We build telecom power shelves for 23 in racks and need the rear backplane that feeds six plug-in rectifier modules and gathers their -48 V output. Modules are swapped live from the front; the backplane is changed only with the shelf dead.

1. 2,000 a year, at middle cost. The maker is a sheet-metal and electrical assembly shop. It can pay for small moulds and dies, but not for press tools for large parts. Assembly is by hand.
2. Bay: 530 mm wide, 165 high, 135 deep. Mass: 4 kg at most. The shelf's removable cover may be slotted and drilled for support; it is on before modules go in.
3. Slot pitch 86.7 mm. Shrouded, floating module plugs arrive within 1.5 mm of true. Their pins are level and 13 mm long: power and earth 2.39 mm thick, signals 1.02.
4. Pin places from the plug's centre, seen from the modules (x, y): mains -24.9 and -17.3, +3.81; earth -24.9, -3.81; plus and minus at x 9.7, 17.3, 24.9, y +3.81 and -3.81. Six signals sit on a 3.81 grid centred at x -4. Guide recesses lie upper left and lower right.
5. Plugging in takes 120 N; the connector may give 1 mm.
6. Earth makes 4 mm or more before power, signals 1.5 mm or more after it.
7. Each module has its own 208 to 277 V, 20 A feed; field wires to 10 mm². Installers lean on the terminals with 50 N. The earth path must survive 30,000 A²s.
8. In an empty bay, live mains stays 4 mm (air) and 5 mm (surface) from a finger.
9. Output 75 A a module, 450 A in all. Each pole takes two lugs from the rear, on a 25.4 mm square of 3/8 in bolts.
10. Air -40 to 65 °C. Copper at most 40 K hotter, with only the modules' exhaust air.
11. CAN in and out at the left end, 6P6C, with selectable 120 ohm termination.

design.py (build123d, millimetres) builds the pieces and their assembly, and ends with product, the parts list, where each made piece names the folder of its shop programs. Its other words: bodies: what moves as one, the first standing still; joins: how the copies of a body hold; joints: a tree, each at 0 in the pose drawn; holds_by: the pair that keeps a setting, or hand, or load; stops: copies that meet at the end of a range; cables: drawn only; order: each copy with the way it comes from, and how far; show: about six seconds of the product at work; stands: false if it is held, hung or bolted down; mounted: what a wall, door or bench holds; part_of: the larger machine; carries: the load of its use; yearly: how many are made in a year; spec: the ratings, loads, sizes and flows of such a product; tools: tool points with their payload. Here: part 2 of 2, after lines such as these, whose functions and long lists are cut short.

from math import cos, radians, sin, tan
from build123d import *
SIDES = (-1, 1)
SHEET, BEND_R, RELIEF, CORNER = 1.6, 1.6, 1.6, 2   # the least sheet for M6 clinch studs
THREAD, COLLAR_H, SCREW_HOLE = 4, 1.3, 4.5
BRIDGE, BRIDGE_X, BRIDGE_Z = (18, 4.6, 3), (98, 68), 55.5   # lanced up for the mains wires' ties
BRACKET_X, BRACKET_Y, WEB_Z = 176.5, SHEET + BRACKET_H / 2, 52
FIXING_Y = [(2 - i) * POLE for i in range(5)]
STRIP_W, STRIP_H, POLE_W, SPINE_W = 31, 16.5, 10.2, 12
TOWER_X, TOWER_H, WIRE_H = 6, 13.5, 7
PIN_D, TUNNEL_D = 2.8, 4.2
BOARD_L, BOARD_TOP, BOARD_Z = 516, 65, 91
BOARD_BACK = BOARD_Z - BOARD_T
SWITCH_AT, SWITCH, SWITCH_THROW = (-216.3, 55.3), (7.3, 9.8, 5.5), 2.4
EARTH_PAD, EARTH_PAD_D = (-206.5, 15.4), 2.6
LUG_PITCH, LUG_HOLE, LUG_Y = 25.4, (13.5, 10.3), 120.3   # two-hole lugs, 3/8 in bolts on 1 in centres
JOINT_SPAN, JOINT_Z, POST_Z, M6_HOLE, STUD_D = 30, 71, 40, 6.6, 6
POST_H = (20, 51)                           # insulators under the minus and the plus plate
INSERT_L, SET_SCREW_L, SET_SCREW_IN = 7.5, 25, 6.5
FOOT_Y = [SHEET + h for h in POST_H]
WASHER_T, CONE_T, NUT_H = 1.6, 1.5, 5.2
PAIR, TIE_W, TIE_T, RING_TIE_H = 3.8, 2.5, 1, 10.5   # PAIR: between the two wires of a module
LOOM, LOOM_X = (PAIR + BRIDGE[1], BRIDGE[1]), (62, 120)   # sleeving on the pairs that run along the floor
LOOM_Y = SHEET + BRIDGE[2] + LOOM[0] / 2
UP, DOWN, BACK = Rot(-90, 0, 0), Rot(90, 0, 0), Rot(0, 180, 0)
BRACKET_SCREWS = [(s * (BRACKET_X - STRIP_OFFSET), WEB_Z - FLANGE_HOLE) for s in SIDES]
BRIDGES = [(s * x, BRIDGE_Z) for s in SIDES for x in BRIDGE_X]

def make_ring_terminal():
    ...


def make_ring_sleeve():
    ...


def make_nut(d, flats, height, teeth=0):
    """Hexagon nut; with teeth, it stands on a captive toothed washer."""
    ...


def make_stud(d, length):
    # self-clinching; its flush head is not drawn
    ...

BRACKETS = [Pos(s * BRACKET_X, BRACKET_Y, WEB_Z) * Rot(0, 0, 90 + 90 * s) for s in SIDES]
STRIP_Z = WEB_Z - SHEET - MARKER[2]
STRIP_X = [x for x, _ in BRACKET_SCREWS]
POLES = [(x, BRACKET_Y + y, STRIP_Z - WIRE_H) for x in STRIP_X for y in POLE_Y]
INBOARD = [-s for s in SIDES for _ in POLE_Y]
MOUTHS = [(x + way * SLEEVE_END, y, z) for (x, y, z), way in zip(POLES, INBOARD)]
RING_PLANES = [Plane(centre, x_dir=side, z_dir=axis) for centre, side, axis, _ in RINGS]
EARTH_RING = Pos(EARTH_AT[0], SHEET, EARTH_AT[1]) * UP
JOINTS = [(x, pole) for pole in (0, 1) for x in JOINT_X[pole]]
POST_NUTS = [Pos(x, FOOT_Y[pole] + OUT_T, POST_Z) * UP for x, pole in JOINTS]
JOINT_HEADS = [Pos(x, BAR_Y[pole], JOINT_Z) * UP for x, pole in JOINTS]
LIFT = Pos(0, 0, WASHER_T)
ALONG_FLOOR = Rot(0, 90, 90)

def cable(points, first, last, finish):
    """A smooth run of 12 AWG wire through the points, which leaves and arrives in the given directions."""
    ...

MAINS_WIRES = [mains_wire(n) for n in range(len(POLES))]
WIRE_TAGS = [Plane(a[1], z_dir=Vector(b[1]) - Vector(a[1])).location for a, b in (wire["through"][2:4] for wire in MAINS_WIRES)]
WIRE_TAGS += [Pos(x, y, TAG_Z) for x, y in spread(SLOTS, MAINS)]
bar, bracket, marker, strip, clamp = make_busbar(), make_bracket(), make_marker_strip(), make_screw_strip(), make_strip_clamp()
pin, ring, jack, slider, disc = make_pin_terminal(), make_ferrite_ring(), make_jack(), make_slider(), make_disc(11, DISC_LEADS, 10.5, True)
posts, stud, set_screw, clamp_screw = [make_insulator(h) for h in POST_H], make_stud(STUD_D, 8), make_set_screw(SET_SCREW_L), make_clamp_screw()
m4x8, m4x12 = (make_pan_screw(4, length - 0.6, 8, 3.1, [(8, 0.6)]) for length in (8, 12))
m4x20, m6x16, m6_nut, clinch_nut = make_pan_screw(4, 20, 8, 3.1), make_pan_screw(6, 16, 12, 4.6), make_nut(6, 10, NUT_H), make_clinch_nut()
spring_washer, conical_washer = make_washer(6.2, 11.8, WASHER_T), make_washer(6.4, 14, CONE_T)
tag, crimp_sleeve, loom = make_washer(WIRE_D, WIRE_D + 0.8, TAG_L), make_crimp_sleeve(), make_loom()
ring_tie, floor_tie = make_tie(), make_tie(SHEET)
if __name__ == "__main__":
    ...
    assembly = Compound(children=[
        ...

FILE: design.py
        *[place * LIFT * spring_washer for place in POST_NUTS],  # Spring washer
        *[place * LIFT * LIFT * m6_nut for place in POST_NUTS],  # Nut
        *[Pos(x, FOOT_Y[pole], JOINT_Z) * DOWN * clinch_nut for x, pole in JOINTS],  # Clinch nut
        *[place * LIFT * conical_washer for place in JOINT_HEADS],  # Conical washer
        *[place * LIFT * Pos(0, 0, CONE_T) * m6x16 for place in JOINT_HEADS],  # Joint screw

        *[place * bracket for place in BRACKETS],  # Terminal bracket
        *[Pos(x, 0, z) * DOWN * m4x12 for x, z in BRACKET_SCREWS],  # Bracket screw
        *[place * Pos(0, 0, STRIP_Z - WEB_Z) * marker for place in BRACKETS],  # Marker strip
        *[Pos(x, BRACKET_Y, STRIP_Z) * BACK * strip for x in STRIP_X],  # Terminal strip
        *[Pos(p) * BACK * clamp for p in POLES],  # Terminal clamp
        *[Pos(p) * BACK * Pos(s * TOWER_X, 0, PIN_D / 2) * clamp_screw for p in POLES for s in SIDES],  # Clamp screw
        *[Pos(x, BRACKET_Y + y, STRIP_Z - STRIP_H) * BACK * m4x20 for x in STRIP_X for y in FIXING_Y[::2]],  # Strip screw
        *[Pos(p) * Rot(0, -90 * way, 0) * pin for p, way in zip(MOUTHS, INBOARD)],  # Pin terminal
        *[plane.location * ring for plane in RING_PLANES],  # Ferrite ring
        *[plane.location * Pos(0, 0, RING_TIE_H) * Rot(0, 0, 90) * ring_tie for plane in RING_PLANES],  # Ring tie
        *[Pos(s * sum(LOOM_X) / 2, LOOM_Y, BRIDGE_Z) * ALONG_FLOOR * loom for s in SIDES],  # Wire sleeving
        *[Pos(x, LOOM_Y, z) * ALONG_FLOOR * floor_tie for x, z in BRIDGES],  # Floor tie
        *[place * tag for place in WIRE_TAGS],  # Wire tag
        EARTH_RING * make_ring_terminal(),  # Earth ring terminal-1
        EARTH_RING * Pos(9, 0, 2.4) * Rot(0, 90, 0) * make_ring_sleeve(),  # Earth sleeve-1
        EARTH_RING * Pos(0, 0, -SHEET) * make_stud(THREAD, 8),  # Earth stud-1
        EARTH_RING * Pos(0, 0, 1) * make_nut(THREAD, 7, 3.2, 10),  # Earth lock nut-1
    ])


def copies(name, first, last=None):
    return [f"{name}-{i}" for i in range(first, (last or first) + 1)]


def put(names, way=None, travel=30, **more):
    return {"put": names, **({"from": way, "travel": travel} if way else {}), **more}


def thread(male, d, pitch, start, end, x=0):
    return {"male": male, "d": d, "pitch": pitch, "from": [x, 0, start], "to": [x, 0, end]}


def made(folder, material, finish):
    return {"folder": folder, "material": material, "finish": finish}


def bought(name, material, finish, grams, **more):
    return {"bought": name, "material": material, "finish": finish, "grams": grams, **more}


ABOVE, BELOW, AHEAD, BEHIND = [0, 1, 0], [0, -1, 0], [0, 0, 1], [0, 0, -1]
STRIP_NAME = "screw terminal strip, 6 poles at 14.5, 10 mm2, 600 V 57 A"
SWITCH_NAME, RING_NAME = "DIP switch, 2 poles, 24 V 25 mA", "insulated ring terminal M4, 12-10 AWG"
# The sockets of each kind, in the order of their crown bands
SOLDERED_SOCKETS = [*copies("Earth socket", 1, 6), *copies("Power socket", 1, 36)]
MAINS_SOCKETS = copies("Mains socket", 1, 12)
PRESSED_IN = {i: [f"Earth socket-{i}", *copies("Power socket", 6 * i - 5, 6 * i)] for i in range(1, 7)}
TIE_NAME = "cable tie 2.5 x 100"
SMALL_PARTS = [*copies("CAN jack", 1, 2), *copies("Disc capacitor", 1, 6), "Y capacitor-1"]
SWITCH_PARTS = ["DIP switch-1", *copies("DIP slider", 1, 2)]
EARTH_END = EARTH_RING.position + (0, 2.4, 0)

product = {
    "name": "-48 V rectifier shelf backplane, six slots",
    "yearly": 2000,
    "pieces": {
        "Tray": made("tray", "steel DC01", "zinc steel"),
        "Rear plate": made("rear_plate", "steel DC01", "zinc steel"),
        "Terminal bracket": made("terminal_bracket", "steel DC01", "zinc steel"),
        "Marker strip": made("marker_strip", "PC V0", "light grey plastic"),
        "Board": made("board", "FR4", "#1f8a4c plastic"),
        "Busbar": made("busbar", "copper", "tin"),   # bars and plates are half-hard C11000
        "Minus plate": made("minus_plate", "copper", "tin"),
        "Plus plate": made("plus_plate", "copper", "tin"),
        "Connector housing": made("connector_housing", "PBT-GF30 V0", "#26262b plastic"),
        "Retaining collet": made("retaining_collet", "PA6 V0", "#26262b plastic"),
        "Earth socket": made("earth_socket", "copper", "silver"),
        "Power socket": made("power_socket", "copper", "silver"),
        "Mains socket": made("mains_socket", "copper", "silver"),   # tellurium copper C14500
        "Signal contact": made("signal_contact", "phosphor bronze", "gold"),
        "Crown band": bought("crown contact band for a 2.39 pin, 35 A", "beryllium copper", "gold", 0.06, flexible=True),
        "CAN jack": bought("modular jack 6P6C, right angle", "PBT-GF30 V0", "#b9b6aa plastic", 3),
        "DIP switch": bought(SWITCH_NAME, "PBT-GF30 V0", "#b5323a plastic", 0.6),
        "DIP slider": bought(SWITCH_NAME, "PBT-GF30 V0", "white plastic", 0.01),
        "Termination resistor": bought("metal film resistor 120 ohm 0.25 W", "ceramic", "#7fb0c8 plastic", 0.2),
        "Disc capacitor": bought("ceramic disc capacitor 100 nF 100 V", "ceramic", "#c8962e plastic", 0.8),
        "Y capacitor": bought("ceramic disc capacitor 4.7 nF 250 V Y2", "ceramic", "#2a86b5 plastic", 1),
        "Terminal strip": bought(STRIP_NAME, "PA6 V0", "#ece6d2 plastic", 30),
        "Terminal clamp": bought(STRIP_NAME, "brass", "nickel", 6,
                                 threads=[thread(False, 4, 0.7, 6, 2, s * TOWER_X) for s in SIDES]),
        "Clamp screw": bought(STRIP_NAME, "steel", "zinc steel", 1.5, threads=[thread(True, 4, 0.7, 10, 0)]),
        "Pin terminal": bought("insulated pin terminal, 12-10 AWG", "copper", "#e6c22e plastic", 1.5),   # pin and PVC sleeve as one
        "Earth ring terminal": bought(RING_NAME, "copper", "tin", 1.5),
        "Earth sleeve": bought(RING_NAME, "PVC", "#e6c22e plastic", 0.3),
        "Wire tag": bought("cloth wire marker tape", "fabric", "#dcc49a plastic", 0.05),
        "Crimp sleeve": bought("heat-shrink sleeve 4.8 / 2.4 x 9, 600 V", "rubber", "black plastic", 0.07),
        "Wire sleeving": bought("silicone glass sleeving 6 x 58, 4 kV", "silicone", "black plastic", 0.9),
        "Ring tie": bought(TIE_NAME, "PA6 V0", "white plastic", 0.2, flexible=True),
        "Floor tie": bought(TIE_NAME, "PA6 V0", "white plastic", 0.2, flexible=True),
        "Ferrite ring": bought("coated ferrite toroid 22 x 14 x 8", "ferrite", "#3f7f55 paint", 9),
        **{name: bought(f"standoff insulator 25 x {h}, M6 inserts, 600 V", "glass polyester", "#a3262f plastic", 1.1 * h,
                        threads=[thread(False, 6, 1, 0, INSERT_L), thread(False, 6, 1, h, h - INSERT_L)])
           for name, h in zip(("Short insulator", "Tall insulator"), POST_H)},
        "Busbar screw": bought("pan head screw 6-32 x 7/16 with captive spring and plain washers", "steel", "zinc steel", 1.6,
                               threads=[thread(True, 3.5, 0.794, 0, -9.7)]),
        "Busbar lock nut": bought("nut 6-32 with captive toothed lock washer", "steel", "zinc steel", 1.2,
                                  threads=[thread(False, 3.5, 0.794, 0.7, 3.5)]),
        "Floor stud": {"bought": "STUD M6x8"},
        "Insulator stud": {"bought": "ISO4026 M6x25", "finish": "blackened steel"},
        "Joint screw": {"bought": "ISO7045 M6x16"},   # class 8.8 at 8 N m: two of them press the lap with 8.6 MPa
        "Clinch nut": {"bought": "CLINCH M6"},
        "Conical washer": bought("conical spring washer DIN 6796 M6", "spring steel", "zinc steel", 1.4),   # drawn pressed flat
        "Nut": {"bought": "ISO4032 M6"},
        "Wide washer": bought("large washer 6.4 x 18 x 1.6", "steel", "zinc steel", 2.8),
        "Spring washer": bought("spring lock washer M6", "spring steel", "zinc steel", 0.8),   # drawn flat and unsplit
        "Plate washer": bought("large washer 4.3 x 12 x 1", "steel", "zinc steel", 0.8),
        # the teeth bond the brackets to the tray, and the rear plate at its two inner screws; they are drawn smooth
        **{name: bought(f"pan head screw M4 x {length} with captive toothed washer", "steel", "zinc steel", 1.3 + length / 12,
                        threads=[thread(True, 4, 0.7, 0, 0.6 - length)])
           for name, length in (("Plate screw", 8), ("Bracket screw", 12))},
        "Earth stud": {"bought": "STUD M4x8"},
        "Earth lock nut": bought("nut M4 with captive toothed lock washer", "steel", "zinc steel", 1,
                                 threads=[thread(False, 4, 0.7, 0.7, 3.9)]),
        "Strip screw": {"bought": "ISO7045 M4x20"},
    },
    "bodies": {"frame": ["Tray-1"], "slider 1": ["DIP slider-1"], "slider 2": ["DIP slider-2"]},
    "joins": [
        *[[stud, "Tray-1", "press"] for stud in (*copies("Floor stud", 1, 4), "Earth stud-1")],
        *[[f"Clinch nut-{i + 1}", ("Minus plate-1", "Plus plate-1")[i // 2], "press"] for i in range(4)],
        *[[socket, f"Connector housing-{i}", "press"] for i, sockets in PRESSED_IN.items() for socket in sockets],
        *[[f"Signal contact-{i + 1}", f"Connector housing-{i // 6 + 1}", "press"] for i in range(36)],
        *[[socket, collet, "snap"] for socket, collet in zip(MAINS_SOCKETS, copies("Retaining collet", 1, 12))],
        *[[name, "Board-1", "solder"] for name in (*SOLDERED_SOCKETS, *copies("Signal contact", 1, 36), *SMALL_PARTS, "DIP switch-1", "Termination resistor-1")],
        *[[f"Floor tie-{i + 1}", held, "tie"] for i in range(4) for held in ("Tray-1", f"Wire sleeving-{i // 2 + 1}")],
    ],
    "joints": [{"name": f"terminate {i}", "type": "slide", "on": "frame", "moves": f"slider {i}",
                "at": [*SWITCH_AT, BOARD_Z + SWITCH[2]], "axis": BELOW, "range": [0, SWITCH_THROW],
                "holds_by": [f"DIP slider-{i}", "DIP switch-1"]} for i in (1, 2)],
    "stops": [{"joint": f"terminate {i}", "at": at, "between": [f"DIP slider-{i}", "DIP switch-1"]}
              for i in (1, 2) for at in (0, SWITCH_THROW)],
    # mains wires are crimped at both ends; the earth lead is crimped in its ring and soldered through the board
    "cables": [*MAINS_WIRES,
               cable([(*EARTH_PAD, BOARD_BACK), (*EARTH_PAD, BOARD_BACK - 3), (-197, 19, 77), (-186, 12, 71),
                      EARTH_END + (26, 0, 0), EARTH_END + (15, 0, 0)], BEHIND, (-1, 0, 0), "#4f9e58 plastic")],
    "order": [
        put(["Tray-1"]),
        put([*copies("Floor stud", 1, 4), "Earth stud-1"], BELOW),
        put(copies("Short insulator", 1, 2) + copies("Tall insulator", 1, 2), ABOVE),
        put(copies("Insulator stud", 1, 4), ABOVE),
        *[{"group": socket, "steps": [put([socket]), put([f"Crown band-{i}"], AHEAD, 12)]} for i, socket in enumerate(SOLDERED_SOCKETS, 1)],
        *[{"group": socket, "steps": [put([socket]), put([f"Crown band-{42 + i}"], AHEAD, 12), put([f"Crimp sleeve-{i}"], BEHIND)]}
          for i, socket in enumerate(MAINS_SOCKETS, 1)],

        *[{"group": f"connector {i}", "steps": [
            put([f"Connector housing-{i}"]),
            *[put([f"@{socket}"], BEHIND) for socket in sockets],
            put(copies("Signal contact", 6 * i - 5, 6 * i), BEHIND),
            put(copies("Retaining collet", 2 * i - 1, 2 * i), BEHIND)]} for i, sockets in PRESSED_IN.items()],
        *[{"group": plate, "steps": [put([plate]), put(copies("Clinch nut", i, i + 1), BELOW)]}
          for plate, i in (("Minus plate-1", 1), ("Plus plate-1", 3))],

        {"group": "board", "steps": [
            put(["Board-1"]),
            put(SMALL_PARTS[:2], BEHIND),
            put([*SWITCH_PARTS, "Termination resistor-1"], AHEAD),
            *[put([f"@connector {i}"], AHEAD) for i in range(1, 7)],
            put(SMALL_PARTS[2:], BEHIND),
            put(copies("Busbar", 1, 2), BEHIND),
            put(copies("Busbar lock nut", 1, 11), BELOW),
            put(copies("Busbar lock nut", 12, 22), ABOVE),
            put(copies("Busbar screw", 1, 22), BEHIND, 40),
            *[put([f"@{socket}"], BEHIND, 60) for socket in MAINS_SOCKETS],
            put(["@Minus plate-1"], BEHIND),
            put(["@Plus plate-1"], BEHIND),
            put(copies("Wide washer", 5, 8), BEHIND),
            put(copies("Conical washer", 1, 4), BEHIND),
            put(copies("Joint screw", 1, 4), path=[[0, 17, 0], [0, 0, -25]])]},
        put(["@board"], ABOVE, 90),
        put(copies("Wide washer", 1, 4), ABOVE, 60),
        put(copies("Spring washer", 1, 4), ABOVE, 60),
        put(copies("Nut", 1, 4), ABOVE, 60),
        # the wires are looped through the rings before they are crimped, and the rings are laid in with them
        put(copies("Ferrite ring", 1, 3), path=[[-40, 0, 0], [0, 0, -80]]),
        put(copies("Ferrite ring", 4, 6), path=[[40, 0, 0], [0, 0, -80]]),
        put(copies("Wire sleeving", 1, 2), in_place="threaded"),
        put(copies("Floor tie", 1, 4) + copies("Ring tie", 1, 6), in_place="tied"),
        put(["Rear plate-1"], BEHIND),
        put(copies("Plate washer", 1, 2), path=[[0, 0, -5], [0, -20, 0]]),
        put(copies("Plate screw", 1, 4), BEHIND),
        put(["Earth ring terminal-1", "Earth sleeve-1"], ABOVE, 80),
        put(["Earth lock nut-1"], ABOVE, 80),
        *[step for i in (1, 2) for step in (
            {"group": f"mains end {i}", "steps": [
                put([f"Terminal bracket-{i}"]),
                put([f"Marker strip-{i}"], BEHIND, 35),
                put([f"Terminal strip-{i}", *copies("Terminal clamp", 6 * i - 5, 6 * i)], [3 - 2 * i, 0, 0], 45),
                put(copies("Strip screw", 3 * i - 2, 3 * i), BEHIND, 40),
                put(copies("Pin terminal", 6 * i - 5, 6 * i), [3 - 2 * i, 0, 0]),
                put(copies("Clamp screw", 12 * i - 11, 12 * i), BEHIND)]},   # they come in the strip and are only run down
            put([f"@mains end {i}"], ABOVE, 90))],
        put(copies("Bracket screw", 1, 2), BELOW),
        put(copies("Wire tag", 1, 24), in_place="wound"),
    ],
    "show": [{"move": {"terminate 1": SWITCH_THROW}, "seconds": 1.5}, {"move": {"terminate 2": SWITCH_THROW}, "seconds": 1.5},
             {"move": {"terminate 1": 0, "terminate 2": 0}, "seconds": 2}],
    "carries": [{"on": ["Connector housing-3"], "newtons": 120, "way": BEHIND}],   # a module is pushed home
    "stands": False,
    "mounted": ["Tray-1"],   # the shelf's cover also holds the board's upper tabs, the brackets and the rear plate
    "part_of": "rectifier shelf",
    # 277 V goes to the modules and 21.6 kW comes back at 48 V; the backplane only passes them on
    "spec": {"volts": 277, "watts": 21600, "celsius": [-40, 65], "size": [520, 149, 119], "grams": 3200,
             "mates": [["Minus plate-1", f"holes {LUG_PITCH}"], ["Plus plate-1", f"holes {LUG_PITCH}"]],
             "swap": {"pull": BEHIND, "grip": "Plus plate-1", "tools": True},   # with the shelf dead and its cover off
             # a bar carries 300 A only beside its plate, and 75 to 150 A in its narrow ends
             "amps": {"Minus plate-1": 450, "Plus plate-1": 450, "Busbar-1": 300, "Busbar-2": 300,
                      "Power socket-1": 25, "Mains socket-1": 20},
             "live": {name: 277 for name in (*MAINS_SOCKETS, *copies("Crown band", 43, 54),
                                             *copies("Terminal clamp", 1, 12), *copies("Clamp screw", 1, 24))}},
}
